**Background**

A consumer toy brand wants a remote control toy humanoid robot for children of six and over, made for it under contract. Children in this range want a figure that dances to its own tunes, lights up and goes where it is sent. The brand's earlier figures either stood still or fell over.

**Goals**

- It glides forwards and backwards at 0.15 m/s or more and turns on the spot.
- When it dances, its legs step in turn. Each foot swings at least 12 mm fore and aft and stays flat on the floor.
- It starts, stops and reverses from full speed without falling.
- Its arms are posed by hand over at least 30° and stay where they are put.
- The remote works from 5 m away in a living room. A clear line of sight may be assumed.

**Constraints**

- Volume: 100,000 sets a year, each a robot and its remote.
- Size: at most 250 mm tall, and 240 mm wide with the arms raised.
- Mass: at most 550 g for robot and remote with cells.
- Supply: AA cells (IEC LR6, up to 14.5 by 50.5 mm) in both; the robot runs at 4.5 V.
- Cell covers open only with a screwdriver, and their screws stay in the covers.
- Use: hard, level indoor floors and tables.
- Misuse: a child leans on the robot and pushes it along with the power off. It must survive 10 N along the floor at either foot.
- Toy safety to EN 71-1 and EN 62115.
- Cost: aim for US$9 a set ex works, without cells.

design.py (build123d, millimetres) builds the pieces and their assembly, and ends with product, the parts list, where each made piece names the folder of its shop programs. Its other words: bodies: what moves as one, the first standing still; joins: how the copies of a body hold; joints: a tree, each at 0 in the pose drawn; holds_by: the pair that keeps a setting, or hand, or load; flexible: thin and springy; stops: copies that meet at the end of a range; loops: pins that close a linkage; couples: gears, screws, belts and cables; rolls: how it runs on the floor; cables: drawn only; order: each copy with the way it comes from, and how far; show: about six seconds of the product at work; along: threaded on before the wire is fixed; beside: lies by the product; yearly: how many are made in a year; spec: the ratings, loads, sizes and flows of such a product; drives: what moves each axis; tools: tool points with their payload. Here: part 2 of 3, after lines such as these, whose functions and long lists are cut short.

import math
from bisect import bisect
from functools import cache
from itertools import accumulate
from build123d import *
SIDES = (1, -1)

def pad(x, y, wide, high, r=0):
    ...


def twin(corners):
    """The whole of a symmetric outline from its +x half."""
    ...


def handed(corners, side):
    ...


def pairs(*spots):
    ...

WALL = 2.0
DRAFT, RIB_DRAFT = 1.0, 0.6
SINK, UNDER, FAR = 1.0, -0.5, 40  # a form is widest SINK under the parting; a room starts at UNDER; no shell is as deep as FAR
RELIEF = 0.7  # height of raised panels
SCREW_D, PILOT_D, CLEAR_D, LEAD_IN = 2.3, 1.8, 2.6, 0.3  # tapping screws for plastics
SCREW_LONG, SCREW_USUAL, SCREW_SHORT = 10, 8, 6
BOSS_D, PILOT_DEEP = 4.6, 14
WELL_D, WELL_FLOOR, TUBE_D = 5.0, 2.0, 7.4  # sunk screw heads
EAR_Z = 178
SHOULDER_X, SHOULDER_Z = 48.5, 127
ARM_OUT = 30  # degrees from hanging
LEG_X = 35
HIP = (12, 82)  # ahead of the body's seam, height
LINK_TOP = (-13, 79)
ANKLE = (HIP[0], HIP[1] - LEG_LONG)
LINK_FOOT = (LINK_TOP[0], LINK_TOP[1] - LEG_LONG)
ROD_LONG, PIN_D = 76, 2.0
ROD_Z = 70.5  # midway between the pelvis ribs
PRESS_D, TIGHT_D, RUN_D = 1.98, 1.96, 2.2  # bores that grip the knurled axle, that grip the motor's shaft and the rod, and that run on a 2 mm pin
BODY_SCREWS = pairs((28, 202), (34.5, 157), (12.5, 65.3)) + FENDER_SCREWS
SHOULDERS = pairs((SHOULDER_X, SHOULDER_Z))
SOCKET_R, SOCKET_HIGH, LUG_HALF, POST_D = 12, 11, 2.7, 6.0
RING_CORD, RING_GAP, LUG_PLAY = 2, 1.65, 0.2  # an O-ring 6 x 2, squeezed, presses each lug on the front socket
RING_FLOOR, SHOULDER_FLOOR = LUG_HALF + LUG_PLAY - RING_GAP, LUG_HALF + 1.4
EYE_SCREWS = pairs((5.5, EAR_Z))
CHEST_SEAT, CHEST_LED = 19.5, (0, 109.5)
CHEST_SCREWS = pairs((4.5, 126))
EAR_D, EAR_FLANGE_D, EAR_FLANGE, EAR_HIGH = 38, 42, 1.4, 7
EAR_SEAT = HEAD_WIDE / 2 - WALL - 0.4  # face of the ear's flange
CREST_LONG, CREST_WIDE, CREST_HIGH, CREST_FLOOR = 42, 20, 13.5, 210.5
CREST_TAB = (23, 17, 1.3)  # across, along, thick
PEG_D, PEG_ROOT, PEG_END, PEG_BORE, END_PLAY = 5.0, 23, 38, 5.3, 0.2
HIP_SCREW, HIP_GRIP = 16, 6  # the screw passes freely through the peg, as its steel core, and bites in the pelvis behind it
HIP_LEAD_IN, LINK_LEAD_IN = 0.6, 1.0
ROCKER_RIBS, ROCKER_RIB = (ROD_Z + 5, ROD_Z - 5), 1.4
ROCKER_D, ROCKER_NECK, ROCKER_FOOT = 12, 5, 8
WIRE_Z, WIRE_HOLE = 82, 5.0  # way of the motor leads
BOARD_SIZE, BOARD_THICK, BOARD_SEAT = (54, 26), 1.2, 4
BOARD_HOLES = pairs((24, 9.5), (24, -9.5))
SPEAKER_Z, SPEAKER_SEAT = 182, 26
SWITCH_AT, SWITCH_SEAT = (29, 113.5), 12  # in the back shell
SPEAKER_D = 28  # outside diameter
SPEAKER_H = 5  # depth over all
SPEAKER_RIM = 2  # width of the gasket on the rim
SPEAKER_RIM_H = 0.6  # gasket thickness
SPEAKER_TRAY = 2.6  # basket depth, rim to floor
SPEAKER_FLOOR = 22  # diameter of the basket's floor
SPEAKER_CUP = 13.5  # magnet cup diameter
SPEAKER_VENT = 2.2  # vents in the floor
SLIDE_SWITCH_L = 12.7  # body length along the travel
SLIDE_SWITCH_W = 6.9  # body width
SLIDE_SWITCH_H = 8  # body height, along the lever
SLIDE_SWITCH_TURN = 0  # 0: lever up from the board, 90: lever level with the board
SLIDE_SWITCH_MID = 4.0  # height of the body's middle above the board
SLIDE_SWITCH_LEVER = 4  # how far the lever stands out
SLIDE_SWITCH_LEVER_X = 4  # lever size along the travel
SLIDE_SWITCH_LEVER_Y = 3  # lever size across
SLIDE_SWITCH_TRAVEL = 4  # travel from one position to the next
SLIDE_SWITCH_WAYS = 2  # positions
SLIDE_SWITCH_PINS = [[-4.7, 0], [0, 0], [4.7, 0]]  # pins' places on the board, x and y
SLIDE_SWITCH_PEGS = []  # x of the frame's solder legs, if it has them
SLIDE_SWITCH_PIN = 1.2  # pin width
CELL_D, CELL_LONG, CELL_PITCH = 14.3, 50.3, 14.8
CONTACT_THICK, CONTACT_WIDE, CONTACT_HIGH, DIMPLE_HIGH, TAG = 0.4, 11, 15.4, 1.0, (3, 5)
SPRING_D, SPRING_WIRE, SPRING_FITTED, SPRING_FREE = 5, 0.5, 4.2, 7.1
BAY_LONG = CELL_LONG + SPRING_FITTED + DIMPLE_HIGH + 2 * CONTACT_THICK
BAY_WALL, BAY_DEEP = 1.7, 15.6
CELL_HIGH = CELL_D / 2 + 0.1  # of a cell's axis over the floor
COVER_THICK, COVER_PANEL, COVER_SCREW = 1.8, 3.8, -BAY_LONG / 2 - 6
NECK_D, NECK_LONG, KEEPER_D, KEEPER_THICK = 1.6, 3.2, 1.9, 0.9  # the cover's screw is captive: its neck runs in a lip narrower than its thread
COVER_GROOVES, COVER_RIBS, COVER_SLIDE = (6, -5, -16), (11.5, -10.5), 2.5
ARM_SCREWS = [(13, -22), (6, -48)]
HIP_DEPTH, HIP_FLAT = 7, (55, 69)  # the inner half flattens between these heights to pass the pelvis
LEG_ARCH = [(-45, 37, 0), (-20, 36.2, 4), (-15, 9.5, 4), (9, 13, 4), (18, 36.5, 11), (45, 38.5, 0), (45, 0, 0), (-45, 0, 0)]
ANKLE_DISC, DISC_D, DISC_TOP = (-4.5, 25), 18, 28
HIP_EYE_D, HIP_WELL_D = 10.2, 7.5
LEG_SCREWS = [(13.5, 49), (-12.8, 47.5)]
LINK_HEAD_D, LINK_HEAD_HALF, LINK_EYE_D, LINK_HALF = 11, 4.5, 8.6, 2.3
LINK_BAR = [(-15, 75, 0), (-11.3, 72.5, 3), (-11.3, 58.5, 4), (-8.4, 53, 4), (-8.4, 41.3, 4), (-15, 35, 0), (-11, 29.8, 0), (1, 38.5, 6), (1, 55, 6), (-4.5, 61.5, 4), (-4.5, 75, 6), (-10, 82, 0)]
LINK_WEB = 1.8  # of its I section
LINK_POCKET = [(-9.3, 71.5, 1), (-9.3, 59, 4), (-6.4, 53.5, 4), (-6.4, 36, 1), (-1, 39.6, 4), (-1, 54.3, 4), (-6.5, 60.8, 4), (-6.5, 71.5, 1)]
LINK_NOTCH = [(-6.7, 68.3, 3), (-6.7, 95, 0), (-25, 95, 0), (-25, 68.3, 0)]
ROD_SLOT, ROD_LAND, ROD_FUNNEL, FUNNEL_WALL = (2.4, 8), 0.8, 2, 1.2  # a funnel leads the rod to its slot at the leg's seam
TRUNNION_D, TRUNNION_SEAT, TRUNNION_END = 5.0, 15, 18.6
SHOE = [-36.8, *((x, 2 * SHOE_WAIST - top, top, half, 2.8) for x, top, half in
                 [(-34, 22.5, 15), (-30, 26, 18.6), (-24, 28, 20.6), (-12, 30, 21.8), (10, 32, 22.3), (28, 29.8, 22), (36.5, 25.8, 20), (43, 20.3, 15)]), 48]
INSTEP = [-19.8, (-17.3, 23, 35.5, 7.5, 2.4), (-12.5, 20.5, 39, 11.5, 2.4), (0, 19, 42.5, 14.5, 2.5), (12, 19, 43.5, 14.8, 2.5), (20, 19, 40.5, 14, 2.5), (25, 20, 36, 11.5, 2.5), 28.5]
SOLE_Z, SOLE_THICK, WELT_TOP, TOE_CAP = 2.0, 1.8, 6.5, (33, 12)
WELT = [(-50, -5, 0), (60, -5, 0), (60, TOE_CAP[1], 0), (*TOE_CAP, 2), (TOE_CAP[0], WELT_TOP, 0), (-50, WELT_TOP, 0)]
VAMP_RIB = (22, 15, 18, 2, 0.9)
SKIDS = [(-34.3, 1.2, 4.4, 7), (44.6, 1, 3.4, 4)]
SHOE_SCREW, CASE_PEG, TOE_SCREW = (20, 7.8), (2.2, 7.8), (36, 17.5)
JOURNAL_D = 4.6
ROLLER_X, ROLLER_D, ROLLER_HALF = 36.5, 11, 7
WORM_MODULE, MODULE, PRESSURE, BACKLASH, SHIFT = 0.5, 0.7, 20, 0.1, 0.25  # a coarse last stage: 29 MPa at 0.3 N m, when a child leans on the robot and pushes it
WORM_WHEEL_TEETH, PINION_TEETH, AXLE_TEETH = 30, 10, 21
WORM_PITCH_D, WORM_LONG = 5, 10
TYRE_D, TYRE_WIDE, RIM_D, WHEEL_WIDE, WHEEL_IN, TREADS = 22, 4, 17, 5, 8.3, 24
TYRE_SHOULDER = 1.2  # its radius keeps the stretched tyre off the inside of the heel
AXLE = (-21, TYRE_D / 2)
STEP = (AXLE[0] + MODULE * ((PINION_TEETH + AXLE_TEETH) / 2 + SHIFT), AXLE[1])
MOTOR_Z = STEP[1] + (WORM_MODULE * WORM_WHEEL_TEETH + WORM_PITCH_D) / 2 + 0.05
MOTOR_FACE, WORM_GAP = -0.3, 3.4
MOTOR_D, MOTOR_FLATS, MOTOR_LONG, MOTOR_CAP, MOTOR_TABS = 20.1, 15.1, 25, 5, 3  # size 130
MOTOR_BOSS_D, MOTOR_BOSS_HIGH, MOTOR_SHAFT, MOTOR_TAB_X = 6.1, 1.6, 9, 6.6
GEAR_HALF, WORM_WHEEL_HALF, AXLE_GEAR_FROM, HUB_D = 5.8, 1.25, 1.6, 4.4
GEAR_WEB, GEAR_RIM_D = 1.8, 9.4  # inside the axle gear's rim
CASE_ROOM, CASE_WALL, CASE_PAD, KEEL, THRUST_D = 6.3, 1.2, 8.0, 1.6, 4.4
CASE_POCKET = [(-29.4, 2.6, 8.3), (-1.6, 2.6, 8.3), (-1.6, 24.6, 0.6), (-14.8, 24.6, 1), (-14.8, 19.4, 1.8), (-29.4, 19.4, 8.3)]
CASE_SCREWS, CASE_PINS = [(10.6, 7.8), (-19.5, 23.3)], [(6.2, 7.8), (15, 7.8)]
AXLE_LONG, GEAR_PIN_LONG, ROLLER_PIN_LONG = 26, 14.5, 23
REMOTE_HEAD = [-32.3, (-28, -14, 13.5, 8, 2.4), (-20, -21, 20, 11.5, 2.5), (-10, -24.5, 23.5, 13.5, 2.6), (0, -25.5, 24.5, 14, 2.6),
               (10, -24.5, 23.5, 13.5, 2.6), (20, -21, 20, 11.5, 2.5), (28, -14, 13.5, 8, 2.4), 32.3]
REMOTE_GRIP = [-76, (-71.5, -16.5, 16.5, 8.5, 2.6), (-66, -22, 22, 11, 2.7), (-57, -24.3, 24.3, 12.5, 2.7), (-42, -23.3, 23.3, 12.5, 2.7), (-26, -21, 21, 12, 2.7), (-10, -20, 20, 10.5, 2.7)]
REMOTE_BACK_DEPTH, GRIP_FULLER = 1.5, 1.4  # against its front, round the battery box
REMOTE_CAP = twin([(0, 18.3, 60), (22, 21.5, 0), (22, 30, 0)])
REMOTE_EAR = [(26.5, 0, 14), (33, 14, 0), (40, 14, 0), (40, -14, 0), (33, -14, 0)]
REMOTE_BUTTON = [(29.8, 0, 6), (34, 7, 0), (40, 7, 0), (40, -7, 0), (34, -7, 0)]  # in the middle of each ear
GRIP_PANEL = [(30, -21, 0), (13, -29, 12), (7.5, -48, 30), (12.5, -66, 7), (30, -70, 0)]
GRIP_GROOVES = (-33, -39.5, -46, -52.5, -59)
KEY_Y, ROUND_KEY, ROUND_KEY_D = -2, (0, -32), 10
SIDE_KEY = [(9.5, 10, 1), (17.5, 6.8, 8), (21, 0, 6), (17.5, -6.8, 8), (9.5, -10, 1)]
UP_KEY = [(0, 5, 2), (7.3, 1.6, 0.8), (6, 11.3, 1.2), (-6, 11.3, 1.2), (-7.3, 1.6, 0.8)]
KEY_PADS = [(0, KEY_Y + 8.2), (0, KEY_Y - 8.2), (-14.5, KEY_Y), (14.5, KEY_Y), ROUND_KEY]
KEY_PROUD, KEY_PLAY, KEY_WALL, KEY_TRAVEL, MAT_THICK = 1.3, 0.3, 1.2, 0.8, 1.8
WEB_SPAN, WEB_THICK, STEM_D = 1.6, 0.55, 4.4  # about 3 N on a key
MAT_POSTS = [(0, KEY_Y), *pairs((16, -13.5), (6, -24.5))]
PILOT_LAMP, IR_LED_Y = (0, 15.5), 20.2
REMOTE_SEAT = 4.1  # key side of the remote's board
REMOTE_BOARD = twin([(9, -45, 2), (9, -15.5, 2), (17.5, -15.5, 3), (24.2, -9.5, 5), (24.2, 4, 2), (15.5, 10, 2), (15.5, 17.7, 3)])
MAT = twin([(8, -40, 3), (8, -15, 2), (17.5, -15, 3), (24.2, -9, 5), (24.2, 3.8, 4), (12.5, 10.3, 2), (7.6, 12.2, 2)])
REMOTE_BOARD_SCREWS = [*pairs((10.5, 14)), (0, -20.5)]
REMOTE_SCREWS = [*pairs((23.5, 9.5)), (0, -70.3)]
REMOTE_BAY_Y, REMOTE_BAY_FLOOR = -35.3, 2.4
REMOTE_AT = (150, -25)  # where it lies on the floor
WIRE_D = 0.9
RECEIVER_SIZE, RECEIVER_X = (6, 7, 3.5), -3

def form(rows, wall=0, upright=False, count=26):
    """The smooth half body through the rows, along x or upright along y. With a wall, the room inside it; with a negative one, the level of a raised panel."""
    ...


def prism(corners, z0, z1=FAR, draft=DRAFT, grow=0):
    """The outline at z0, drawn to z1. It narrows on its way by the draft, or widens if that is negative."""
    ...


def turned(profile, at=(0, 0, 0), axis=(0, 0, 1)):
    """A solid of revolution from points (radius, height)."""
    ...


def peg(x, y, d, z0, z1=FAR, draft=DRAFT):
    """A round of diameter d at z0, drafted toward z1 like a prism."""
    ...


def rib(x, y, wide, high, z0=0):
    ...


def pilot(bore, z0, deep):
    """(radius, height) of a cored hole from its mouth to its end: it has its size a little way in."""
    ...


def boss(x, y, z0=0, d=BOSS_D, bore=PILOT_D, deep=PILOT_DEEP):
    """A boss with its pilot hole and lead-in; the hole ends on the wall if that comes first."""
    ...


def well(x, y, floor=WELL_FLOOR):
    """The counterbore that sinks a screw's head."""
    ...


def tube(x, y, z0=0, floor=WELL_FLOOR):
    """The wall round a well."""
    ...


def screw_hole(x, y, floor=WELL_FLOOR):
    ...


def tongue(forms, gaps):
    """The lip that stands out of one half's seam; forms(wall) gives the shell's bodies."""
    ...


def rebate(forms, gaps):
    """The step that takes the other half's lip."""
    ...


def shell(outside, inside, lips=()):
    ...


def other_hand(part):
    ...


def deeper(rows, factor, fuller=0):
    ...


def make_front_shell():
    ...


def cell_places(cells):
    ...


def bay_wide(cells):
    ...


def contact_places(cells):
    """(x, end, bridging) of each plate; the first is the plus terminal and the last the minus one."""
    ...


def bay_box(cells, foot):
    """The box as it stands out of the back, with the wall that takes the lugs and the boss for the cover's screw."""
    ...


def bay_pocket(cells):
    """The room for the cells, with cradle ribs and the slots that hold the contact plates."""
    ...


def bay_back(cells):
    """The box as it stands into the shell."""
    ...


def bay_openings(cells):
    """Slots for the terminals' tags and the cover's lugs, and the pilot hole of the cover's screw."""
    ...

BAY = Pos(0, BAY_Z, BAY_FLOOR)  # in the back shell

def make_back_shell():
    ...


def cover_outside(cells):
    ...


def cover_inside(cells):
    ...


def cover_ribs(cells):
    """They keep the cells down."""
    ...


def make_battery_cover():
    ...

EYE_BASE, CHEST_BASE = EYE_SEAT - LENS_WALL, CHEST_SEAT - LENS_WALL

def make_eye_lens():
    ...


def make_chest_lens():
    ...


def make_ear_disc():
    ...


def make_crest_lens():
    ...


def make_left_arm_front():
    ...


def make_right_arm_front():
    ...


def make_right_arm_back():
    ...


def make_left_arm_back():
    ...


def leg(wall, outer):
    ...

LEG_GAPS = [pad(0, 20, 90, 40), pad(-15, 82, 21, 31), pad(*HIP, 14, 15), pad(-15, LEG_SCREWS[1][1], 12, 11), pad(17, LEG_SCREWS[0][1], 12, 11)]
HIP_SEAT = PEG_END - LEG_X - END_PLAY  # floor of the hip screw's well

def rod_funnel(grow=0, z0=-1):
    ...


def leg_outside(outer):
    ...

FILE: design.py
@cache
def leg_inside(outer):
    with BuildPart() as room:
        add(leg(WALL, outer))
        add(peg(*ANKLE_DISC, DISC_D - 1, 15, DISC_TOP - WALL - 0.4))
        if not outer:
            add(rebate(lambda wall: [leg(wall, outer)], LEG_GAPS))
        add(peg(*HIP, HIP_EYE_D - 0.3, 0, FAR, -RIB_DRAFT), mode=Mode.SUBTRACT)
        add(boss(*ANKLE, TRUNNION_SEAT + 0.3, TRUNNION_D + 3.4, TRUNNION_D + 0.3), mode=Mode.SUBTRACT)  # ankle socket
        add([(boss if outer else tube)(x, y) for x, y in LEG_SCREWS], mode=Mode.SUBTRACT)
        if outer:
            add(rib(0, ROD_Z, 1.6, ROD_SLOT[1], ROD_LONG / 2 - LEG_X + 0.6), mode=Mode.SUBTRACT)  # keeps the rod from wandering
        add(peg(*HIP, PEG_BORE + 0.15, UNDER, HIP_SEAT + 0.5 if outer else HIP_DEPTH - LEAD_IN, RIB_DRAFT))
        add(prism(LEG_ARCH, UNDER, 32))
        add(prism(LINK_NOTCH, UNDER, LINK_HEAD_HALF + 0.4 if outer else 12))
        if not outer:
            add([screw_hole(x, y) for x, y in LEG_SCREWS])
            add(rod_funnel(FUNNEL_WALL, 0), mode=Mode.SUBTRACT)
            add(peg(1, WIRE_Z, WIRE_HOLE, 1, 9))
    return room.part


@cache
def leg_lip():
    return tongue(lambda wall: [leg(wall, True)], LEG_GAPS)


@cache
def make_right_leg_outer():
    return shell(leg_outside(True), leg_inside(True), leg_lip())


def make_left_leg_outer():
    return other_hand(make_right_leg_outer())


@cache
def make_left_leg_inner():
    return shell(leg_outside(False), leg_inside(False))


def make_right_leg_inner():
    return other_hand(make_left_leg_inner())


def make_leg_link():
    with BuildPart() as link:
        add(prism(LINK_BAR, 0, LINK_HALF - 0.15))
        add(prism(LINK_POCKET, LINK_WEB / 2, LINK_HALF, -DRAFT), mode=Mode.SUBTRACT)
        add(peg(*LINK_TOP, LINK_HEAD_D, 0, LINK_HEAD_HALF))
        add(peg(*LINK_FOOT, LINK_EYE_D, 0, LINK_HALF))
        for (x, y), half, r, lead_in in ((LINK_TOP, LINK_HEAD_HALF, PEG_BORE / 2, LINK_LEAD_IN), (LINK_FOOT, LINK_HALF, JOURNAL_D / 2 + 0.15, LEAD_IN)):
            add(turned([(0, 0), (r, 0), (r + 0.05, half - lead_in), (r + 0.05 + lead_in, half), (0, half)], (x, y, 0)), mode=Mode.SUBTRACT)
        mirror(about=Plane.XY)
    return link.part


# ---------------------------------------------------------------- shoes: both are alike, with their screws on the right

@cache
def shoe_forms(wall):
    return [form(SHOE, wall, count=32), form(INSTEP, wall)]


SHOE_GAPS = [pad(5, -5, 110, 2 * (SOLE_Z + SOLE_THICK + 6)), pad(-8, 42, 36, 26)]
LINK_WELL_FLOOR = LINK_HALF + 1.4


def above_sole(z):
    return prism(pad(5, z + 30, 110, 60), -1, FAR, RIB_DRAFT)


@cache
def shoe_outside(right):
    r = TRUNNION_D / 2
    with BuildPart() as skin:
        add(shoe_forms(0)[0])
        add([shoe_forms(-RELIEF)[0] & panel for panel in (prism(WELT, -1), prism(pad(*VAMP_RIB), 15, 25))])
        add(above_sole(SOLE_Z), mode=Mode.INTERSECT)
        add([peg(x, high + d / 2, d, 0, half) for x, high, d, half in SKIDS])
        add(shoe_forms(0)[1])
        add(turned([(0, 9), (r + 1.6, 9), (r + 1.4, TRUNNION_SEAT), (r + 0.05, TRUNNION_SEAT), (r, TRUNNION_END - 0.4), (r - 0.4, TRUNNION_END), (0, TRUNNION_END)], (*ANKLE, 0)))
        if right:
            add([well(*TOE_SCREW), well(*SHOE_SCREW, LINK_WELL_FLOOR), well(*LINK_FOOT, LINK_WELL_FLOOR)], mode=Mode.SUBTRACT)
    return skin.part


@cache
def shoe_inside(right):
    floor = SOLE_Z + SOLE_THICK
    with BuildPart() as room:
        add(shoe_forms(WALL)[0])
        add(above_sole(floor), mode=Mode.INTERSECT)
        add(shoe_forms(WALL)[1])
        if right:
            add(rebate(shoe_forms, SHOE_GAPS))
        add(peg(*ANKLE, 2.6, 5, TRUNNION_END - 1.5))  # cores the trunnion
        add(prism(pad(-7, 39.5, 28, 19, 1), UNDER, LINK_HALF + 0.6))  # slot for the link and the leads
        add(prism(pad(AXLE[0] + 0.9, 2, 21.2, 8), UNDER, WHEEL_IN + WHEEL_WIDE + 0.7))  # wheel window
        add(prism(pad(STEP[0], 2, 15, 8), UNDER, CASE_ROOM + CASE_WALL + 0.5))  # and the gear case's
        add(prism(pad(ROLLER_X, 2, ROLLER_D + 1.4, 8), UNDER, ROLLER_HALF + 0.5))  # roller window
        add(boss(ROLLER_X, ROLLER_D / 2, ROLLER_HALF + 0.25, 5, PIN_D + 0.1, ROLLER_PIN_LONG / 2 - ROLLER_HALF + 0.2), mode=Mode.SUBTRACT)
        add((tube if right else boss)(*TOE_SCREW), mode=Mode.SUBTRACT)
        for (x, y), shoulder in ((LINK_FOOT, LINK_HALF + 0.15), (SHOE_SCREW, KEEL + 0.05)):  # journals for the link and the gear case
            add([tube(x, y, shoulder), peg(x, y, JOURNAL_D - 0.05, 0, 3, -RIB_DRAFT)] if right else [boss(x, y, shoulder, JOURNAL_D + 1.6), boss(x, y, 0, JOURNAL_D - 0.1, deep=20) & peg(x, y, 9, 0, 3)], mode=Mode.SUBTRACT)
        add([peg(*CASE_PEG, 4.2, KEEL + 0.05, FAR, -RIB_DRAFT), peg(*CASE_PEG, 2.75, 0.1, 3, -RIB_DRAFT)], mode=Mode.SUBTRACT)
        add([rib(x, floor + 0.5, w, 3, KEEL + 0.5) for (x, _), w in ((SHOE_SCREW, 3.4), (CASE_PEG, 1.2))], mode=Mode.SUBTRACT)
        if right:
            add([screw_hole(*TOE_SCREW), screw_hole(*SHOE_SCREW, LINK_WELL_FLOOR), screw_hole(*LINK_FOOT, LINK_WELL_FLOOR)])
    return room.part


@cache
def shoe_lip():
    return tongue(shoe_forms, SHOE_GAPS)


def make_shoe_right_half():
    return shell(shoe_outside(True), shoe_inside(True))


def make_shoe_left_half():
    return other_hand(shell(shoe_outside(False), shoe_inside(False), shoe_lip()))


# ---------------------------------------------------------------- foot drive and rocker

def along_motor(d, x0, x1):
    return turned([(0, x0), (d / 2, x0), (d / 2, x1), (0, x1)], (0, MOTOR_Z, 0), (1, 0, 0))


def cradle(grow, level):
    """The motor's can, grown all round."""
    middle = MOTOR_FACE + MOTOR_LONG / 2
    return along_motor(MOTOR_D + 2 * grow, -20, 40) & prism(pad(middle, MOTOR_Z, MOTOR_LONG + 2 * grow + 0.2, MOTOR_FLATS + 2 * grow + 0.1), level, 14, RIB_DRAFT)


def case_outside(right):
    with BuildPart() as skin:
        add(prism(CASE_POCKET, 0, CASE_ROOM + CASE_WALL, grow=CASE_WALL))
        add(cradle(CASE_WALL + 0.05, 0))
        add(prism(pad(MOTOR_FACE + MOTOR_LONG, MOTOR_Z + 9.5, 2 * MOTOR_CAP, 10), -1, 14, -DRAFT), mode=Mode.SUBTRACT)  # open over the motor's end cap, under the instep
        add([peg(x, y, 5, GEAR_HALF, CASE_PAD) for x, y in (AXLE, STEP)])
        add(prism([(-6, 4.4, 0), (23.4, 4.4, 3), (23.4, 13, 0), (-6, 13, 0)], 0, KEEL))
        add(prism(pad(CASE_SCREWS[1][0] + 0.6, CASE_SCREWS[1][1] - 0.6, 6.6, 6.6, 2.6), 0, KEEL))
        if not right:
            add([peg(x, y, BOSS_D, 1, CASE_PAD - 0.2) for x, y in CASE_SCREWS])
            add(prism(pad(CASE_SCREWS[1][0], CASE_SCREWS[1][1] - BOSS_D / 2, 3.4, 2.4), 1, CASE_ROOM + 0.7))  # joins the upper boss to the wall
    return skin.part


def case_inside(right):
    seats = [(AXLE, RUN_D, GEAR_HALF, CASE_PAD + 0.5), (STEP, PIN_D + 0.06, GEAR_HALF if right else WORM_WHEEL_HALF, GEAR_PIN_LONG / 2 + 0.15)]
    with BuildPart() as room:
        add(prism(CASE_POCKET, UNDER, CASE_ROOM))
        for (x, y), d, gear, end in seats:  # a thrust face and a bore for the axle and for the step gear's pin
            face = gear + END_PLAY
            mouth = d / 2 + (end - face) * math.tan(math.radians(RIB_DRAFT))
            add(peg(x, y, THRUST_D, face, CASE_ROOM + 1, -DRAFT), mode=Mode.SUBTRACT)
            add(turned([(0, face), (mouth + LEAD_IN, face), (mouth, face + LEAD_IN), (d / 2, end), (0, end)], (x, y, 0)))
        add(cradle(0.05, UNDER))
        add(along_motor(MOTOR_BOSS_D + 0.1, MOTOR_FACE - 3, MOTOR_FACE + MOTOR_LONG + 2).split(Plane.XY.offset(UNDER), Keep.TOP))
        add(prism(pad(MOTOR_FACE + MOTOR_LONG + 0.5, MOTOR_Z, 3, 3.4), UNDER, MOTOR_TAB_X + 1.2))  # for the motor's tags
        add([peg(x, y, d, UNDER, KEEL + 0.5, 0) for (x, y), d in ((SHOE_SCREW, JOURNAL_D + 0.2), (CASE_PEG, 3))])
        add([screw_hole(x, y, KEEL) if right else turned([(0, 0), *pilot(PILOT_D, 0, CASE_PAD)], (x, y, 0)) for x, y in CASE_SCREWS])
        if right:
            add([peg(x, y, 1.7, UNDER, KEEL + 0.5, 0) for x, y in CASE_PINS])
    return room.part


def case_pins():
    return [turned([(0, 0), (0.8, 0), (0.8, -1.1), (0.5, -1.4), (0, -1.4)], (x, y, 0)) for x, y in CASE_PINS]


def make_gear_case_right():
    return shell(case_outside(True), case_inside(True))


def make_gear_case_left():
    return other_hand(shell(case_outside(False), case_inside(False), case_pins()))


def spur(module, teeth, thinned, shift=0):
    """Involute teeth with fully rounded roots; the first one points along x."""
    pitch, angle, step = module * teeth / 2, math.radians(PRESSURE), 2 * math.pi / teeth
    base, tip, root = pitch * math.cos(angle), pitch + module * (1 + shift), pitch - module * (1.25 - shift)
    involute = lambda a: math.tan(a) - a
    half = lambda r: (math.pi / 2 + 2 * shift * math.tan(angle)) / teeth - thinned / (2 * pitch) + involute(angle) - involute(math.acos(base / r))
    at = lambda r, tooth, side=0: (r * math.cos(a := tooth * step + (side and side * half(r))), r * math.sin(a))
    edges = []
    for k in range(teeth):
        edges += [Edge.make_three_point_arc(*(at(r, k, side) for r in (base, (base + tip) / 2, tip))) for side in SIDES]
        edges += [Edge.make_line(at(tip, k, -1), at(tip, k, 1)), Edge.make_three_point_arc(at(base, k, 1), at(root, k + 0.5), at(base, k + 1, -1))]
    face = Face(Wire(edges))
    return face if face.normal_at().Z > 0 else -face


def bore(d, z0, z1):
    """A bore with a lead-in at each end."""
    r = d / 2
    return turned([(0, z0), (r + LEAD_IN, z0), (r, z0 + LEAD_IN), (r, z1 - LEAD_IN), (r + LEAD_IN, z1), (0, z1)])


def make_step_gear():
    with BuildPart() as gear:
        extrude(spur(WORM_MODULE, WORM_WHEEL_TEETH, BACKLASH), WORM_WHEEL_HALF, both=True)
        extrude(spur(MODULE, PINION_TEETH, BACKLASH / 2, SHIFT), GEAR_HALF)
        add(bore(RUN_D, -WORM_WHEEL_HALF, GEAR_HALF), mode=Mode.SUBTRACT)
    return gear.part


def make_axle_gear():
    with BuildPart() as gear:
        extrude(Pos(0, 0, AXLE_GEAR_FROM) * spur(MODULE, AXLE_TEETH, BACKLASH / 2), GEAR_HALF - AXLE_GEAR_FROM)
        add(peg(0, 0, GEAR_RIM_D, AXLE_GEAR_FROM, GEAR_HALF - GEAR_WEB), mode=Mode.SUBTRACT)
        add(peg(0, 0, HUB_D + 0.3, GEAR_HALF, -GEAR_HALF, RIB_DRAFT))
        add(bore(PRESS_D, -GEAR_HALF, GEAR_HALF), mode=Mode.SUBTRACT)
    return gear.part


WORM_LEAD = math.pi * WORM_MODULE


def worm_blank():
    """Single start, right-handed; its groove crosses +x at z = 0."""
    r, slope = WORM_PITCH_D / 2, math.tan(math.radians(PRESSURE))
    gap = lambda radius: WORM_LEAD / 4 + (radius - r) * slope
    root, out = r - 1.25 * WORM_MODULE, r + WORM_MODULE + 0.1
    groove = Face(Wire.make_polygon([(root, 0, -gap(root)), (out, 0, -gap(out)), (out, 0, gap(out)), (root, 0, gap(root))]))
    turn = Solid.sweep(groove, Wire([Edge.make_helix(WORM_LEAD, WORM_LEAD, r)]), is_frenet=True)
    with BuildPart() as worm:
        add(Rot(0, 0, 45) * turned([(0, 0), (r, 0), (r + WORM_MODULE, 0.6), (r + WORM_MODULE, WORM_LONG - 0.6), (r, WORM_LONG), (0, WORM_LONG)]))
        for k in range(-1, math.ceil(WORM_LONG / WORM_LEAD) + 1):
            add(Pos(0, 0, k * WORM_LEAD) * turn, mode=Mode.SUBTRACT)
    return worm.part


def worm_bore():
    """With a lead-in on the motor's side."""
    r = TIGHT_D / 2
    return turned([(0, 0), (r + LEAD_IN, 0), (r, LEAD_IN), (r, WORM_LONG), (0, WORM_LONG)])


def make_worm():
    with BuildPart() as worm:
        add(worm_blank())
        add(worm_bore(), mode=Mode.SUBTRACT)
    return worm.part


def make_wheel():
    """The tyre sits on a knurl against a flange; the shoe's window keeps it from walking off."""
    r, flange = RIM_D / 2, WHEEL_WIDE - TYRE_WIDE
    with BuildPart() as wheel:
        with BuildSketch(Plane.XZ):
            Polygon((0, 0), (r + 1.2, 0), (r + 1.15, flange), (r, flange), (r - 0.05, WHEEL_WIDE - 0.4), (r - 0.4, WHEEL_WIDE), (r - 1.3, WHEEL_WIDE), (r - 1.4, 1.5),
                    (HUB_D / 2 + 0.2, 1.5), (HUB_D / 2 + 0.1, WHEEL_WIDE), (0, WHEEL_WIDE), align=None)
        revolve(axis=Axis.Z)
        with PolarLocations(r, TREADS // 2):
            add(prism(pad(0, 0, 0.6, 1), flange / 2, WHEEL_WIDE - 0.8))
        add(bore(PRESS_D, 0, WHEEL_WIDE), mode=Mode.SUBTRACT)
    return wheel.part


def make_tyre():
    with BuildPart() as tyre:
        with BuildSketch():
            Circle(TYRE_D / 2)
            Circle(RIM_D / 2 - 0.2, mode=Mode.SUBTRACT)  # stretched on
        extrude(amount=TYRE_WIDE)
        fillet(tyre.edges().filter_by(GeomType.CIRCLE).group_by(SortBy.RADIUS)[-1], TYRE_SHOULDER)
        with BuildSketch():
            with PolarLocations(TYRE_D / 2, TREADS, 180 / TREADS):
                Circle(0.5)
        extrude(amount=TYRE_WIDE, mode=Mode.SUBTRACT)
    return tyre.part


def make_roller():
    r = ROLLER_D / 2
    with BuildPart() as roller:
        with BuildSketch(Plane.XZ):
            Polygon((0, 0), (r, 0), (r - 0.1, ROLLER_HALF - 0.4), (r - 0.3, ROLLER_HALF), (r - 1.4, ROLLER_HALF), (r - 1.5, 0.9),
                    (HUB_D / 2 + 0.15, 0.9), (HUB_D / 2, ROLLER_HALF), (0, ROLLER_HALF), align=None)
        revolve(axis=Axis.Z)
        mirror(about=Plane.XY)
        add(bore(RUN_D, -ROLLER_HALF, ROLLER_HALF), mode=Mode.SUBTRACT)
    return roller.part


def pin(long):
    with BuildPart() as wire:
        Cylinder(PIN_D / 2, long)
        chamfer(wire.edges().filter_by(GeomType.CIRCLE), LEAD_IN)
    return wire.part


def make_wheel_axle():
    return pin(AXLE_LONG)


def make_roller_pin():
    return pin(ROLLER_PIN_LONG)


def make_gear_pin():
    return pin(GEAR_PIN_LONG)


def make_rocker_rod():
    return pin(ROD_LONG)


def make_rocker_hub():
    """Its journals lie along y; the rod goes through along z."""
    r, neck, foot = ROCKER_D / 2, ROCKER_NECK / 2, ROCKER_FOOT / 2
    top, low = ROCKER_RIBS[0] - ROD_Z - ROCKER_RIB / 2 - 0.25, ROCKER_RIBS[1] - ROD_Z + ROCKER_RIB / 2 + 0.25
    with BuildPart() as hub:
        with BuildSketch():
            Polygon((0, low - 3), (foot - 0.4, low - 3), (foot, low - 2.6), (foot, low), (r - 1.3, low + 0.05), (r, low + 1.8), (r, top - 1.8), (r - 1.3, top - 0.05), (neck, top),
                    (neck, top + 2), (foot, top + 2.05), (foot, top + 3.35), (0, top + 3.4), align=None)
        revolve(axis=Axis.Y)
        for side in SIDES:  # cored from both ends of the rod's sleeve
            pocket = prism(pad(0, -1.4, 8.6, 8.4, 1.6), 0.8, 8, -DRAFT) & prism(twin([(2.3, -6, 0), (2.3, -2.9, 0), (4.5, -2.4, 0), (4.5, 4, 0)]), 0.5, 8, -DRAFT)
            pocket -= prism(pad(0, 1.5, HUB_D, HUB_D + 3, 2.1), 0, 9)
            add(pocket if side > 0 else pocket.mirror(Plane.XY), mode=Mode.SUBTRACT)
        add(bore(TIGHT_D, -r, r), mode=Mode.SUBTRACT)
    return hub.part


# ---------------------------------------------------------------- contacts: y = 0 stands on the bay's floor, z points at the cell

CONTACT_DIMPLE_D, BARB = 1.8, 0.35


def contact_outline(bridging):
    """A barb on each edge bites into the slot."""
    reach = (CONTACT_WIDE + CELL_PITCH * bridging) / 2
    plate = [(reach, 0, 0.5), (reach, 2.5, 0.5), (reach + BARB, 4.6, 0.2), (reach, 5, 0.2), (reach, CONTACT_HIGH, 1)]
    return twin(plate if bridging else [(TAG[0] / 2, -TAG[1], 0.6), (TAG[0] / 2, 0, 0.3), *plate])


def contact_dimples(bridging):
    return pairs((CELL_PITCH / 2, CELL_HIGH)) if bridging else [(0, CELL_HIGH)]


def contact(bridging):
    r = CONTACT_DIMPLE_D / 2
    with BuildPart() as plate:
        add(prism(contact_outline(bridging), 0, CONTACT_THICK, 0))
        for x, y in contact_dimples(bridging):
            for z, mode in ((CONTACT_THICK, Mode.ADD), (0, Mode.SUBTRACT)):
                add(turned([(0, z), (r + DIMPLE_HIGH, z), (r, z + DIMPLE_HIGH), (0, z + DIMPLE_HIGH)], (x, y, 0)), mode=mode)
    return plate.part


def make_terminal_plate():
    return contact(False)


def make_bridge_plate():
    return contact(True)


def make_contact_spring():
    # the room that the coils take when a cell is in
    with BuildPart() as spring:
        with BuildSketch():
            Circle(SPRING_D / 2)
            Circle(SPRING_D / 2 - SPRING_WIRE, mode=Mode.SUBTRACT)
        extrude(amount=SPRING_FITTED)
    return spring.part


# ---------------------------------------------------------------- boards

def make_main_board():
    with BuildPart() as board:
        with BuildSketch():
            RectangleRounded(*BOARD_SIZE, 1)
            with Locations(BOARD_HOLES):
                Circle(CLEAR_D / 2, mode=Mode.SUBTRACT)
        extrude(amount=BOARD_THICK)
    return board.part


def make_remote_board():
    with BuildPart() as board:
        add(prism(REMOTE_BOARD, 0, BOARD_THICK, 0))
        with Locations(REMOTE_BOARD_SCREWS):
            Hole(CLEAR_D / 2)
    return board.part


# ---------------------------------------------------------------- remote

@cache
def remote_forms(wall, depth=1):
    return [form(deeper(REMOTE_HEAD, depth), wall), form(deeper(REMOTE_GRIP, depth, GRIP_FULLER * (depth > 1)), wall, upright=True)]


REMOTE_GAPS = [pad(0, 24, 12, 10), *(pad(x, y, 11, 12) for x, y in REMOTE_SCREWS)]
REMOTE_BAY = Pos(0, REMOTE_BAY_Y, REMOTE_BAY_FLOOR) * Rot(0, 0, 180)  # in the remote's back


def keys(grow, z0, z1=FAR):
    """Right, left, forward, back and dance; each with the index of the form that it stands in."""
    shapes = [handed(SIDE_KEY, side) for side in SIDES] + [[(x, side * y, r) for x, y, r in UP_KEY] for side in SIDES]
    return [(Pos(0, KEY_Y) * prism(s, z0, z1, grow=grow), 0) for s in shapes] + [(peg(*ROUND_KEY, ROUND_KEY_D + 2 * grow, z0, z1), 1)]


def remote_outside(depth):
    with BuildPart() as skin:
        add(remote_forms(0, depth)[0])
        add(remote_forms(0, depth)[1])
        for panel in (REMOTE_CAP, *(handed(REMOTE_EAR, side) for side in SIDES)):
            add(remote_forms(-RELIEF, depth)[0] & prism(panel, -1))
        crown = form(deeper(REMOTE_HEAD, depth), -2 * RELIEF)
        add([crown & prism(handed(REMOTE_BUTTON, side), -1) for side in SIDES])
        grips = remote_forms(-RELIEF, depth)[1] & prism(GRIP_PANEL, -1)
        grips -= [prism(pad(20, y, 30, 1.3), -1, FAR, -DRAFT) for y in GRIP_GROOVES]
        add([*grips.solids(), *grips.mirror(Plane.YZ).solids()])
    return skin.part


def remote_inside(depth):
    with BuildPart() as room:
        add(remote_forms(WALL, depth)[0])
        add(remote_forms(WALL, depth)[1])
        add(prism(pad(0, IR_LED_Y + 2, 8.4, 6.4), 0, 12, -DRAFT), mode=Mode.SUBTRACT)  # saddle of the 5 mm emitter
        seat = turned([(0, -2), (2, -2), (2, -0.1), (3.05, -0.1), (3.05, 1.1), (2.6, 1.1), (2.6, 6), (0, 6)], (0, IR_LED_Y, 0), (0, 1, 0))
        add(seat.split(Plane.XY.offset(UNDER), Keep.TOP))
    return room.part


@cache
def remote_front_inside():
    with BuildPart() as room:
        add(remote_inside(1))
        add([boss(x, y) for x, y in REMOTE_SCREWS] + [boss(x, y, REMOTE_SEAT) for x, y in REMOTE_BOARD_SCREWS], mode=Mode.SUBTRACT)
        add([peg(x, y, 1.8, REMOTE_SEAT + MAT_THICK, FAR, -RIB_DRAFT) for x, y in MAT_POSTS], mode=Mode.SUBTRACT)
        add([key for key, _ in keys(KEY_PLAY, REMOTE_SEAT + 1, 17)])
        add(peg(*PILOT_LAMP, 2.2, 6, 16))
    return room.part


@cache
def remote_lip():
    return tongue(remote_forms, REMOTE_GAPS)


def make_remote_front():
    return shell(remote_outside(1), remote_front_inside(), remote_lip())


def cover_seat(z0, grow=0):
    """The recess in which the remote's cover slides."""
    half, end = bay_wide(2) / 2 + BAY_WALL + 0.3, -BAY_LONG / 2 - BAY_WALL - COVER_SLIDE - 0.3
    corners = twin([(4.3, COVER_SCREW - COVER_SLIDE - 4.3, 4), (4.3, end, 1), (half, end, 2.6), (half, BAY_LONG / 2 + 0.1, 0)])
    return REMOTE_BAY * prism(corners, z0, FAR, -DRAFT, grow)


@cache
def remote_back_outside():
    with BuildPart() as skin:
        add(remote_outside(REMOTE_BACK_DEPTH))
        add(cover_seat(BAY_DEEP), mode=Mode.SUBTRACT)
        add(REMOTE_BAY * bay_box(2, 2))
        add(REMOTE_BAY * bay_pocket(2), mode=Mode.SUBTRACT)
        add([well(x, y) for x, y in REMOTE_SCREWS], mode=Mode.SUBTRACT)
    return skin.part


@cache
def remote_back_inside():
    with BuildPart() as room:
        add(remote_inside(REMOTE_BACK_DEPTH))
        add(rebate(lambda wall: remote_forms(wall, REMOTE_BACK_DEPTH), REMOTE_GAPS))
        add(REMOTE_BAY * bay_back(2), mode=Mode.SUBTRACT)
        add(cover_seat(BAY_DEEP - BAY_WALL, BAY_WALL - 0.4), mode=Mode.SUBTRACT)
        add([tube(x, y) for x, y in REMOTE_SCREWS], mode=Mode.SUBTRACT)
        add(rib(0, REMOTE_SCREWS[-1][1] + TUBE_D / 2, TUBE_D - 1.4, 3, 0.9), mode=Mode.SUBTRACT)  # the lowest well joins the box
        add(REMOTE_BAY * peg(0, COVER_SCREW, BOSS_D, BAY_DEEP - 7.5, FAR, -RIB_DRAFT), mode=Mode.SUBTRACT)
        add([screw_hole(x, y) for x, y in REMOTE_SCREWS])
        add([REMOTE_BAY * part for part in bay_openings(2)])
    return room.part


def make_remote_back():
    return shell(remote_back_outside(), remote_back_inside())


def make_remote_cover():
    return shell(cover_outside(2), cover_inside(2), cover_ribs(2))


def mat_outside():
    with BuildPart() as skin:
        add(prism(MAT, REMOTE_SEAT, REMOTE_SEAT + MAT_THICK, 0))
        add([remote_forms(-KEY_PROUD)[k] & key for key, k in keys(0, REMOTE_SEAT + MAT_THICK - 0.2)])
    return skin.part

def mat_inside():
    """Each key is a hollow cap on a thin web, with a stem whose tip, printed with carbon ink, bridges two pads of the board."""
    with BuildPart() as room:
        add([key for key, _ in keys(WEB_SPAN, REMOTE_SEAT + UNDER, REMOTE_SEAT + MAT_THICK - WEB_THICK)])
        add([remote_forms(0.3)[k] & key for key, k in keys(-KEY_WALL, REMOTE_SEAT)])
        add([peg(x, y, STEM_D, REMOTE_SEAT + KEY_TRAVEL, FAR, -DRAFT) for x, y in KEY_PADS], mode=Mode.SUBTRACT)
        add(peg(*REMOTE_BOARD_SCREWS[-1], BOSS_D + 0.3, REMOTE_SEAT + UNDER, REMOTE_SEAT + MAT_THICK + 0.5, 0))
    return room.part


def make_key_mat():
    return shell(mat_outside(), mat_inside())


# ---------------------------------------------------------------- bought parts

def tapping_screw(long, flange=0, neck=0):
    r = SCREW_D / 2
    shank = [(r, -neck), (NECK_D / 2, -neck), (NECK_D / 2, 0)] if neck else [(r, 0)]
    brim = [(flange / 2, 0), (flange / 2, 0.5), (2.2, 0.6)] if flange else [(2.2, 0)]
    with BuildPart() as screw:
        add(turned([(0, -long), (0.25, -long), (r, 0.8 * SCREW_D - long), *shank, *brim, (2.2, 1.1), (1.45, 1.9), (0, 1.9)]))
        add([prism(pad(0, 0, w, h), 2, 0.9, 10) for w, h in ((2.4, 0.6), (0.6, 2.4))], mode=Mode.SUBTRACT)  # cross recess
    return screw.part


def make_screw():
    return tapping_screw(SCREW_USUAL)


def make_long_screw():
    return tapping_screw(SCREW_LONG)


def make_short_screw():
    return tapping_screw(SCREW_SHORT)


def make_hip_screw():
    return tapping_screw(HIP_SCREW, HIP_WELL_D - 0.5)


def make_cover_screw():
    return tapping_screw(SCREW_USUAL, neck=NECK_LONG)


def make_friction_ring():
    with BuildPart() as o_ring:
        Torus((POST_D + RING_CORD) / 2, RING_CORD / 2)
    return o_ring.part


def make_cell():
    r = CELL_D / 2
    with BuildPart() as cell:
        add(turned([(0, 0), (r - 0.4, 0), (r, 0.5), (r, CELL_LONG - 1.7), (r - 0.4, CELL_LONG - 1.2), (2.55, CELL_LONG - 1.2), (2.55, CELL_LONG), (0, CELL_LONG)]))
    return cell.part


LED_LEADS = pairs((1.25, 0))


def make_led():
    with BuildPart() as led:
        add(turned([(0, 0), (2.9, 0), (2.9, 1), (2.5, 1), (2.5, 8.6), (0, 8.6)]))
        fillet(led.edges().group_by(Axis.Z)[-1], 2.45)
        with Locations([(x, y, -2) for x, y in LED_LEADS]):
            Box(0.5, 0.5, 4)
    return led.part


RECEIVER_LEADS = [(k * 2, -RECEIVER_SIZE[1] / 2 - 4, 1) for k in (-1, 0, 1)]  # output, ground, supply, from the left of its lens, as on a VS1838B or TSOP4838


def make_receiver():
    with BuildPart() as receiver:
        Box(*RECEIVER_SIZE, align=(Align.CENTER, Align.CENTER, Align.MIN))
        with Locations((0, 0.8, RECEIVER_SIZE[2] - 0.5)):
            Sphere(2.2)
        with Locations(RECEIVER_LEADS):
            Box(0.5, 4, 0.4, align=(Align.CENTER, Align.MIN, Align.CENTER))
    return receiver.part


def make_motor():
    top = Align.CENTER, Align.CENTER, Align.MAX
    with BuildPart() as motor:
        for d, z, long in ((MOTOR_D, 0, MOTOR_LONG - MOTOR_CAP), (MOTOR_D - 1, MOTOR_CAP - MOTOR_LONG, MOTOR_CAP)):  # can, end cap
            with BuildSketch(Plane.XY.offset(z)):
                Circle(d / 2)
                Rectangle(d + 1, MOTOR_FLATS + d - MOTOR_D, mode=Mode.INTERSECT)
            extrude(amount=-long)
        fillet(motor.faces().sort_by(Axis.Z)[-1].edges(), 0.9)
        Cylinder(MOTOR_BOSS_D / 2, MOTOR_BOSS_HIGH, align=(Align.CENTER, Align.CENTER, Align.MIN))
        Cylinder(PIN_D / 2 + 0.02, 2 * MOTOR_BOSS_HIGH + 2, mode=Mode.SUBTRACT)
        with Locations((0, 0, -MOTOR_LONG)):
            Cylinder(MOTOR_BOSS_D / 2, MOTOR_TABS / 2, align=top)  # rear bearing
            with Locations(pairs((MOTOR_TAB_X, 0))):
                Box(0.4, 2, MOTOR_TABS, align=top)  # tags
    return motor.part


def make_motor_shaft():
    # the maker's knurl under the worm is left off
    with BuildPart() as shaft:
        with Locations((0, 0, MOTOR_SHAFT)):
            Cylinder(PIN_D / 2, MOTOR_SHAFT + MOTOR_BOSS_HIGH + 0.9, align=(Align.CENTER, Align.CENTER, Align.MAX))
        chamfer(shaft.edges().group_by(Axis.Z)[-1], 0.2)
    return shaft.part


def make_capacitor():
    """A ceramic disc whose leads reach from tag to tag."""
    with BuildPart() as capacitor:
        Cylinder(2, 1.6)
        fillet(capacitor.edges().filter_by(GeomType.CIRCLE), 0.6)
        Cylinder(0.25, 2 * MOTOR_TAB_X - 0.4, rotation=(0, 90, 0))
    return capacitor.part


SPEAKER_TAGS = [(x, y, -SPEAKER_TRAY - 1.3) for x, y in pairs((SPEAKER_CUP / 10, -(SPEAKER_FLOOR + SPEAKER_CUP) / 4))]


def make_speaker_basket():
    a, b, g = SPEAKER_D / 2 - SPEAKER_RIM - 0.8, SPEAKER_FLOOR / 2, -SPEAKER_RIM_H
    with BuildPart() as basket:
        with BuildSketch(Plane.XZ):  # 0.5 mm sheet, pressed to a tray with a flat rim
            with BuildLine():
                Polyline((0, -SPEAKER_TRAY), (b, -SPEAKER_TRAY), (a, g), (SPEAKER_D / 2, g), (SPEAKER_D / 2, g - 0.5), (a + 0.5, g - 0.5), (b + 0.4, -SPEAKER_TRAY - 0.5), (0, -SPEAKER_TRAY - 0.5), close=True)
            make_face()
        revolve(axis=Axis.Z)
        with PolarLocations((SPEAKER_CUP + SPEAKER_FLOOR) / 4, 6):
            Cylinder(SPEAKER_VENT / 2, 100, mode=Mode.SUBTRACT)
        with Locations((0, 0, -SPEAKER_H)):
            Cylinder(SPEAKER_CUP / 2, SPEAKER_H - SPEAKER_TRAY, align=(Align.CENTER, Align.CENTER, Align.MIN))  # the magnet in its cup
        fillet(basket.edges().group_by(Axis.Z)[0], 0.5)
    return basket.part


def make_speaker_cone():
    a, g, c = SPEAKER_D / 2 - SPEAKER_RIM, -SPEAKER_RIM_H, SPEAKER_CUP * 0.36
    roll, low = 0.07 * SPEAKER_D, -SPEAKER_TRAY + 0.6
    with BuildPart() as cone:
        with BuildSketch(Plane.XZ):  # rim, roll, cone and dome: one curve drawn twice, 0.25 mm apart
            with BuildLine():
                for up in (0, 0.25):
                    Line((a - 0.02, g + up), (a - 0.8, g + up))
                    ThreePointArc((a - 0.8, g + up), (a - 0.8 - roll / 2, g + up + 0.1 * roll), (a - 0.8 - roll, g + up))
                    Line((a - 0.8 - roll, g + up), (c, low + up))
                    ThreePointArc((c, low + up), (c / 2, low + up + 0.19 * c), (0, low + up + 0.25 * c))
                Line((a - 0.02, g), (a - 0.02, g + 0.25))
                Line((0, low + 0.25 * c), (0, low + 0.25 * c + 0.25))
            make_face()
        revolve(axis=Axis.Z)
    return cone.part


def make_speaker_gasket():
    with BuildPart() as gasket:
        Cylinder(SPEAKER_D / 2, SPEAKER_RIM_H, align=(Align.CENTER, Align.CENTER, Align.MAX))
        Cylinder(SPEAKER_D / 2 - SPEAKER_RIM, SPEAKER_RIM_H, align=(Align.CENTER, Align.CENTER, Align.MAX), mode=Mode.SUBTRACT)
    return gasket.part


def make_speaker_terminals():
    wide = (SPEAKER_FLOOR - SPEAKER_CUP) / 2 - 0.6
    with BuildPart() as terminals:
        with Locations((0, -(SPEAKER_FLOOR + SPEAKER_CUP) / 4, -SPEAKER_TRAY - 0.5)):
            Box(SPEAKER_CUP * 0.38, wide, 0.6, align=(Align.CENTER, Align.CENTER, Align.MAX))
        with Locations((-SPEAKER_CUP * 0.1, -(SPEAKER_FLOOR + SPEAKER_CUP) / 4, -SPEAKER_TRAY - 1.1), (SPEAKER_CUP * 0.1, -(SPEAKER_FLOOR + SPEAKER_CUP) / 4, -SPEAKER_TRAY - 1.1)):
            Cylinder(min(wide, SPEAKER_CUP * 0.2) * 0.4, 0.2, align=(Align.CENTER, Align.CENTER, Align.MAX))  # solder
    return terminals.part


SWITCH_PINS = [(x, y, -3.2) for x, y in SLIDE_SWITCH_PINS]


def make_slide_switch_body():
    run = SLIDE_SWITCH_TRAVEL * (SLIDE_SWITCH_WAYS - 1)
    with BuildPart() as body:
        with Locations(Location((0, 0, SLIDE_SWITCH_MID), (SLIDE_SWITCH_TURN, 0, 0))):
            Box(SLIDE_SWITCH_L - 0.4, SLIDE_SWITCH_W - 0.4, SLIDE_SWITCH_H)  # base
            with Locations((0, 0, 0.4)):
                Box(SLIDE_SWITCH_L, SLIDE_SWITCH_W, SLIDE_SWITCH_H - 0.8)  # steel frame folded round it
            with Locations((0, 0, SLIDE_SWITCH_H / 2)):
                Box(SLIDE_SWITCH_LEVER_X + run + 0.2, SLIDE_SWITCH_LEVER_Y + 0.2, 2, mode=Mode.SUBTRACT)
        with Locations(*[(x, y, -1.2) for x, y in SLIDE_SWITCH_PINS]):
            Box(SLIDE_SWITCH_PIN, 0.4, 4)
        for x in SLIDE_SWITCH_PEGS:
            with Locations((x, 0, -1)):
                Box(0.3, 1.1, 4)
    return body.part


def make_slide_switch_lever():
    with BuildPart() as lever:
        with Locations(Location((-SLIDE_SWITCH_TRAVEL * (SLIDE_SWITCH_WAYS - 1) / 2, 0, SLIDE_SWITCH_MID), (SLIDE_SWITCH_TURN, 0, 0))):
            with Locations((0, 0, SLIDE_SWITCH_H / 2 - 0.95)):
                Box(SLIDE_SWITCH_LEVER_X, SLIDE_SWITCH_LEVER_Y, SLIDE_SWITCH_LEVER + 0.95, align=(Align.CENTER, Align.CENTER, Align.MIN))
    return lever.part


# ---------------------------------------------------------------- places: copy 1 is the robot's left (+x), copy 2 its right

FRONT = Plane.XZ.location
BACK = Rot(0, 0, 180) * FRONT
FLIP = Rot(180, 0, 0)  # for screws that are driven from inside a shell
RIGHTWARD = [Plane((side * LEG_X, 0, 0), (0, -1, 0), (-1, 0, 0)).location for side in SIDES]
LEFTWARD = [Plane((side * LEG_X, 0, 0), (0, 1, 0), (1, 0, 0)).location for side in SIDES]
ARM_FRONT = [FRONT * Pos(side * SHOULDER_X, SHOULDER_Z) * Rot(0, 0, side * ARM_OUT) for side in SIDES]
ARM_BACK = [place * Rot(0, 180, 0) for place in ARM_FRONT]
ROCKER = Plane((0, 0, ROD_Z), (0, -1, 0), (-1, 0, 0)).location
MAIN = FRONT * Pos(0, EAR_Z, -BOARD_SEAT)
SPEAKER = BACK * Pos(0, SPEAKER_Z, SPEAKER_SEAT)
SWITCH = BACK * Pos(*SWITCH_AT, SWITCH_SEAT - SLIDE_SWITCH_H) * Rot(0, 0, -90)
RECEIVER = FRONT * Pos(RECEIVER_X, CREST_FLOOR + 1.5, -CREST_TAB[1] / 2 - 0.2)
LAMP = FRONT * Pos(*CHEST_LED, CHEST_BASE - 1)
REMOTE = Pos(*REMOTE_AT, REMOTE_BAY_FLOOR + BAY_DEEP + COVER_PANEL)
REMOTE_BACK = REMOTE * Rot(0, 180, 0)
KEY_BOARD = REMOTE * Pos(0, 0, REMOTE_SEAT) * Rot(0, 180, 0)
EMITTER = REMOTE * Pos(0, IR_LED_Y, 0) * Rot(-90, 0, 0)
BAYS = [(BACK * BAY, 3), (REMOTE_BACK * REMOTE_BAY, 2)]
MOTOR = Plane((MOTOR_FACE, MOTOR_Z, 0), (0, 0, 1), (-1, 0, 0)).location  # in a shoe
STEP_TURN = 180 + 180 / PINION_TEETH  # a gap of the pinion faces a tooth of the axle gear
WORM_TURN = -90 - 360 * (MOTOR_FACE - STEP[0] - WORM_MODULE * WORM_WHEEL_TEETH / 2 * math.radians(90 - STEP_TURN) - WORM_GAP) / WORM_LEAD
WHEELS = [foot * Pos(*AXLE) * Rot(turn, 0, 0) * Pos(0, 0, WHEEL_IN) for foot in RIGHTWARD for turn in (0, 180)]


def at_end(bay, x, end):
    """On the floor of a bay at an end wall, with z along the cells."""
    return bay * Plane((x, end * BAY_LONG / 2, 0), (end, 0, 0), (0, -end, 0)).location


def plates(bridges):
    return [at_end(bay, x, end) for bay, cells in BAYS for x, end, bridging in contact_places(cells) if bridging == bridges]


SPRINGS = [at_end(bay, x, -(-1) ** k) * Pos(0, CELL_HIGH, CONTACT_THICK) for bay, cells in BAYS for k, x in enumerate(cell_places(cells))]


if __name__ == "__main__":
    screw, long_screw, short_screw, hip_screw, cover_screw = make_screw(), make_long_screw(), make_short_screw(), make_hip_screw(), make_cover_screw()
    cell, spring, led, friction_ring = make_cell(), make_contact_spring(), make_led(), make_friction_ring()
    ear, link, terminal, bridge = make_ear_disc(), make_leg_link(), make_terminal_plate(), make_bridge_plate()
    shoe_right, shoe_left, case_right, case_left = make_shoe_right_half(), make_shoe_left_half(), make_gear_case_right(), make_gear_case_left()
    motor, shaft, capacitor, worm, step_gear, axle_gear = make_motor(), make_motor_shaft(), make_capacitor(), make_worm(), make_step_gear(), make_axle_gear()
    axle, gear_pin, roller_pin, wheel, tyre, roller = make_wheel_axle(), make_gear_pin(), make_roller_pin(), make_wheel(), make_tyre(), make_roller()
    assembly = Compound(children=[
        BACK * make_back_shell(),  # Back shell-1
        FRONT * make_front_shell(),  # Front shell-1
        FRONT * make_eye_lens(),  # Eye lens-1
        FRONT * make_chest_lens(),  # Chest lens-1
        Pos(0, 0, CREST_FLOOR) * make_crest_lens(),  # Crest lens-1
        *[Pos(side * (EAR_SEAT - EAR_FLANGE), 0, EAR_Z) * Rot(0, side * 90, 0) * ear for side in SIDES],  # Ear disc
        BACK * BAY * Pos(0, 0, BAY_DEEP) * make_battery_cover(),  # Battery cover-1
        *[BACK * Pos(x, y, WELL_FLOOR) * screw for x, y in BODY_SCREWS],  # Body screw
        *[BACK * Pos(x, y, SHOULDER_FLOOR) * long_screw for x, y in SHOULDERS],  # Shoulder screw
        *[BACK * Pos(-x, y, RING_FLOOR + RING_GAP / 2) * friction_ring for x, y in SHOULDERS],  # Friction ring
        *[FRONT * Pos(x, y, z) * FLIP * screw for spots, z in ((EYE_SCREWS, EYE_BASE), (CHEST_SCREWS, CHEST_BASE)) for x, y in spots],  # Lens screw
        MAIN * make_main_board(),  # Main board-1
        *[MAIN * Pos(x, y, BOARD_THICK) * short_screw for x, y in BOARD_HOLES],  # Board screw
        SPEAKER * make_speaker_basket(),  # Speaker basket-1
        SPEAKER * make_speaker_cone(),  # Speaker cone-1
        SPEAKER * make_speaker_gasket(),  # Speaker gasket-1
        SPEAKER * make_speaker_terminals(),  # Speaker terminals-1
        SWITCH * make_slide_switch_body(),  # Switch-1
        SWITCH * make_slide_switch_lever(),  # Switch lever-1
        RECEIVER * make_receiver(),  # Receiver-1
        LAMP * led,  # Chest lamp-1
        ROCKER * make_rocker_hub(),  # Rocker hub-1
        ROCKER * make_rocker_rod(),  # Rocker rod-1
        ARM_FRONT[0] * make_left_arm_front(),  # Left arm front-1
        ARM_BACK[0] * make_left_arm_back(),  # Left arm back-1
        ARM_FRONT[1] * make_right_arm_front(),  # Right arm front-1
        ARM_BACK[1] * make_right_arm_back(),  # Right arm back-1
        *[place * Pos(-side * x, y, WELL_FLOOR) * screw for place, side in zip(ARM_BACK, SIDES) for x, y in ARM_SCREWS],  # Arm screw
        LEFTWARD[0] * make_left_leg_outer(),  # Left leg outer-1
        RIGHTWARD[0] * make_left_leg_inner(),  # Left leg inner-1
        RIGHTWARD[1] * make_right_leg_outer(),  # Right leg outer-1
        LEFTWARD[1] * make_right_leg_inner(),  # Right leg inner-1
        *[place * Pos(side * x, y, WELL_FLOOR) * screw for place, side in zip((RIGHTWARD[0], LEFTWARD[1]), SIDES) for x, y in LEG_SCREWS],  # Leg screw
        *[Pos(side * PEG_END, -HIP[0], HIP[1]) * Rot(0, side * 90, 0) * hip_screw for side in SIDES],  # Hip screw
        *[foot * link for foot in RIGHTWARD],  # Leg link
        *[foot * shoe_right for foot in RIGHTWARD],  # Shoe right half
        *[foot * shoe_left for foot in LEFTWARD],  # Shoe left half
        *[foot * Pos(*spot, z) * long_screw for foot in RIGHTWARD for spot, z in ((TOE_SCREW, WELL_FLOOR), (SHOE_SCREW, LINK_WELL_FLOOR), (LINK_FOOT, LINK_WELL_FLOOR))],  # Shoe screw
        *[foot * case_right for foot in RIGHTWARD],  # Gear case right
        *[foot * case_left for foot in LEFTWARD],  # Gear case left
        *[foot * Pos(x, y, KEEL) * screw for foot in RIGHTWARD for x, y in CASE_SCREWS],  # Case screw
        *[foot * MOTOR * motor for foot in RIGHTWARD],  # Motor
        *[foot * MOTOR * shaft for foot in RIGHTWARD],  # Motor shaft
        *[foot * MOTOR * Pos(0, 0, -MOTOR_LONG - MOTOR_TABS + 0.4) * capacitor for foot in RIGHTWARD],  # Capacitor
        *[foot * MOTOR * Pos(0, 0, WORM_GAP) * Rot(0, 0, WORM_TURN) * worm for foot in RIGHTWARD],  # Worm
        *[foot * Pos(*STEP) * Rot(0, 0, STEP_TURN) * step_gear for foot in RIGHTWARD],  # Step gear
        *[foot * Pos(*STEP) * gear_pin for foot in RIGHTWARD],  # Gear pin
        *[foot * Pos(*AXLE) * axle_gear for foot in RIGHTWARD],  # Axle gear
        *[foot * Pos(*AXLE) * axle for foot in RIGHTWARD],  # Wheel axle
        *[place * wheel for place in WHEELS],  # Wheel
        *[place * Pos(0, 0, WHEEL_WIDE - TYRE_WIDE) * tyre for place in WHEELS],  # Tyre
        *[foot * Pos(ROLLER_X, ROLLER_D / 2) * roller for foot in RIGHTWARD],  # Roller
        *[foot * Pos(ROLLER_X, ROLLER_D / 2) * roller_pin for foot in RIGHTWARD],  # Roller pin
        *[place * terminal for place in plates(False)],  # Terminal plate
        *[place * bridge for place in plates(True)],  # Bridge plate
        *[place * spring for place in SPRINGS],  # Contact spring
        *[place * Pos(0, 0, SPRING_FITTED) * cell for place in SPRINGS],  # Cell
        *[bay * Pos(0, COVER_SCREW, BAY_DEEP + COVER_THICK) * cover_screw for bay, _ in BAYS],  # Cover screw
        REMOTE_BACK * make_remote_back(),  # Remote back-1
        REMOTE * make_remote_front(),  # Remote front-1
        REMOTE_BACK * REMOTE_BAY * Pos(0, 0, BAY_DEEP) * make_remote_cover(),  # Remote cover-1
        REMOTE * make_key_mat(),  # Key mat-1
        KEY_BOARD * make_remote_board(),  # Remote board-1
        *[KEY_BOARD * Pos(x, y, BOARD_THICK) * short_screw for x, y in REMOTE_BOARD_SCREWS],  # Board screw
        EMITTER * led,  # Emitter-1
        *[REMOTE_BACK * Pos(x, y, WELL_FLOOR) * screw for x, y in REMOTE_SCREWS],  # Remote screw
    ])


# ---------------------------------------------------------------- leads

PLUS_X, MINUS_X, PLUS_Y, MINUS_Y, UP, DOWN = (1, 0, 0), (-1, 0, 0), (0, 1, 0), (0, -1, 0), (0, 0, 1), (0, 0, -1)
HANDS = ("left", "right")


def spot(place, *point):
    return tuple((place * Pos(*point)).position)


def lead(colour, leaves, arrives, *stops):
    """A wire through stops (point) or (body, point); between its ends it heads from the stop before to the one after."""
    stops = [s if isinstance(s[0], str) else ("body", s) for s in stops]
    p = [Vector(point) for _, point in stops]
    ways = [Vector(leaves), *(((b - a).normalized() + (c - b).normalized()).normalized() for a, b, c in zip(p, p[1:], p[2:])), Vector(arrives)]
    return {"d": WIRE_D, "finish": f"{colour} plastic", "through": [[body, list(point), list(way)] for (body, point), way in zip(stops, ways)]}
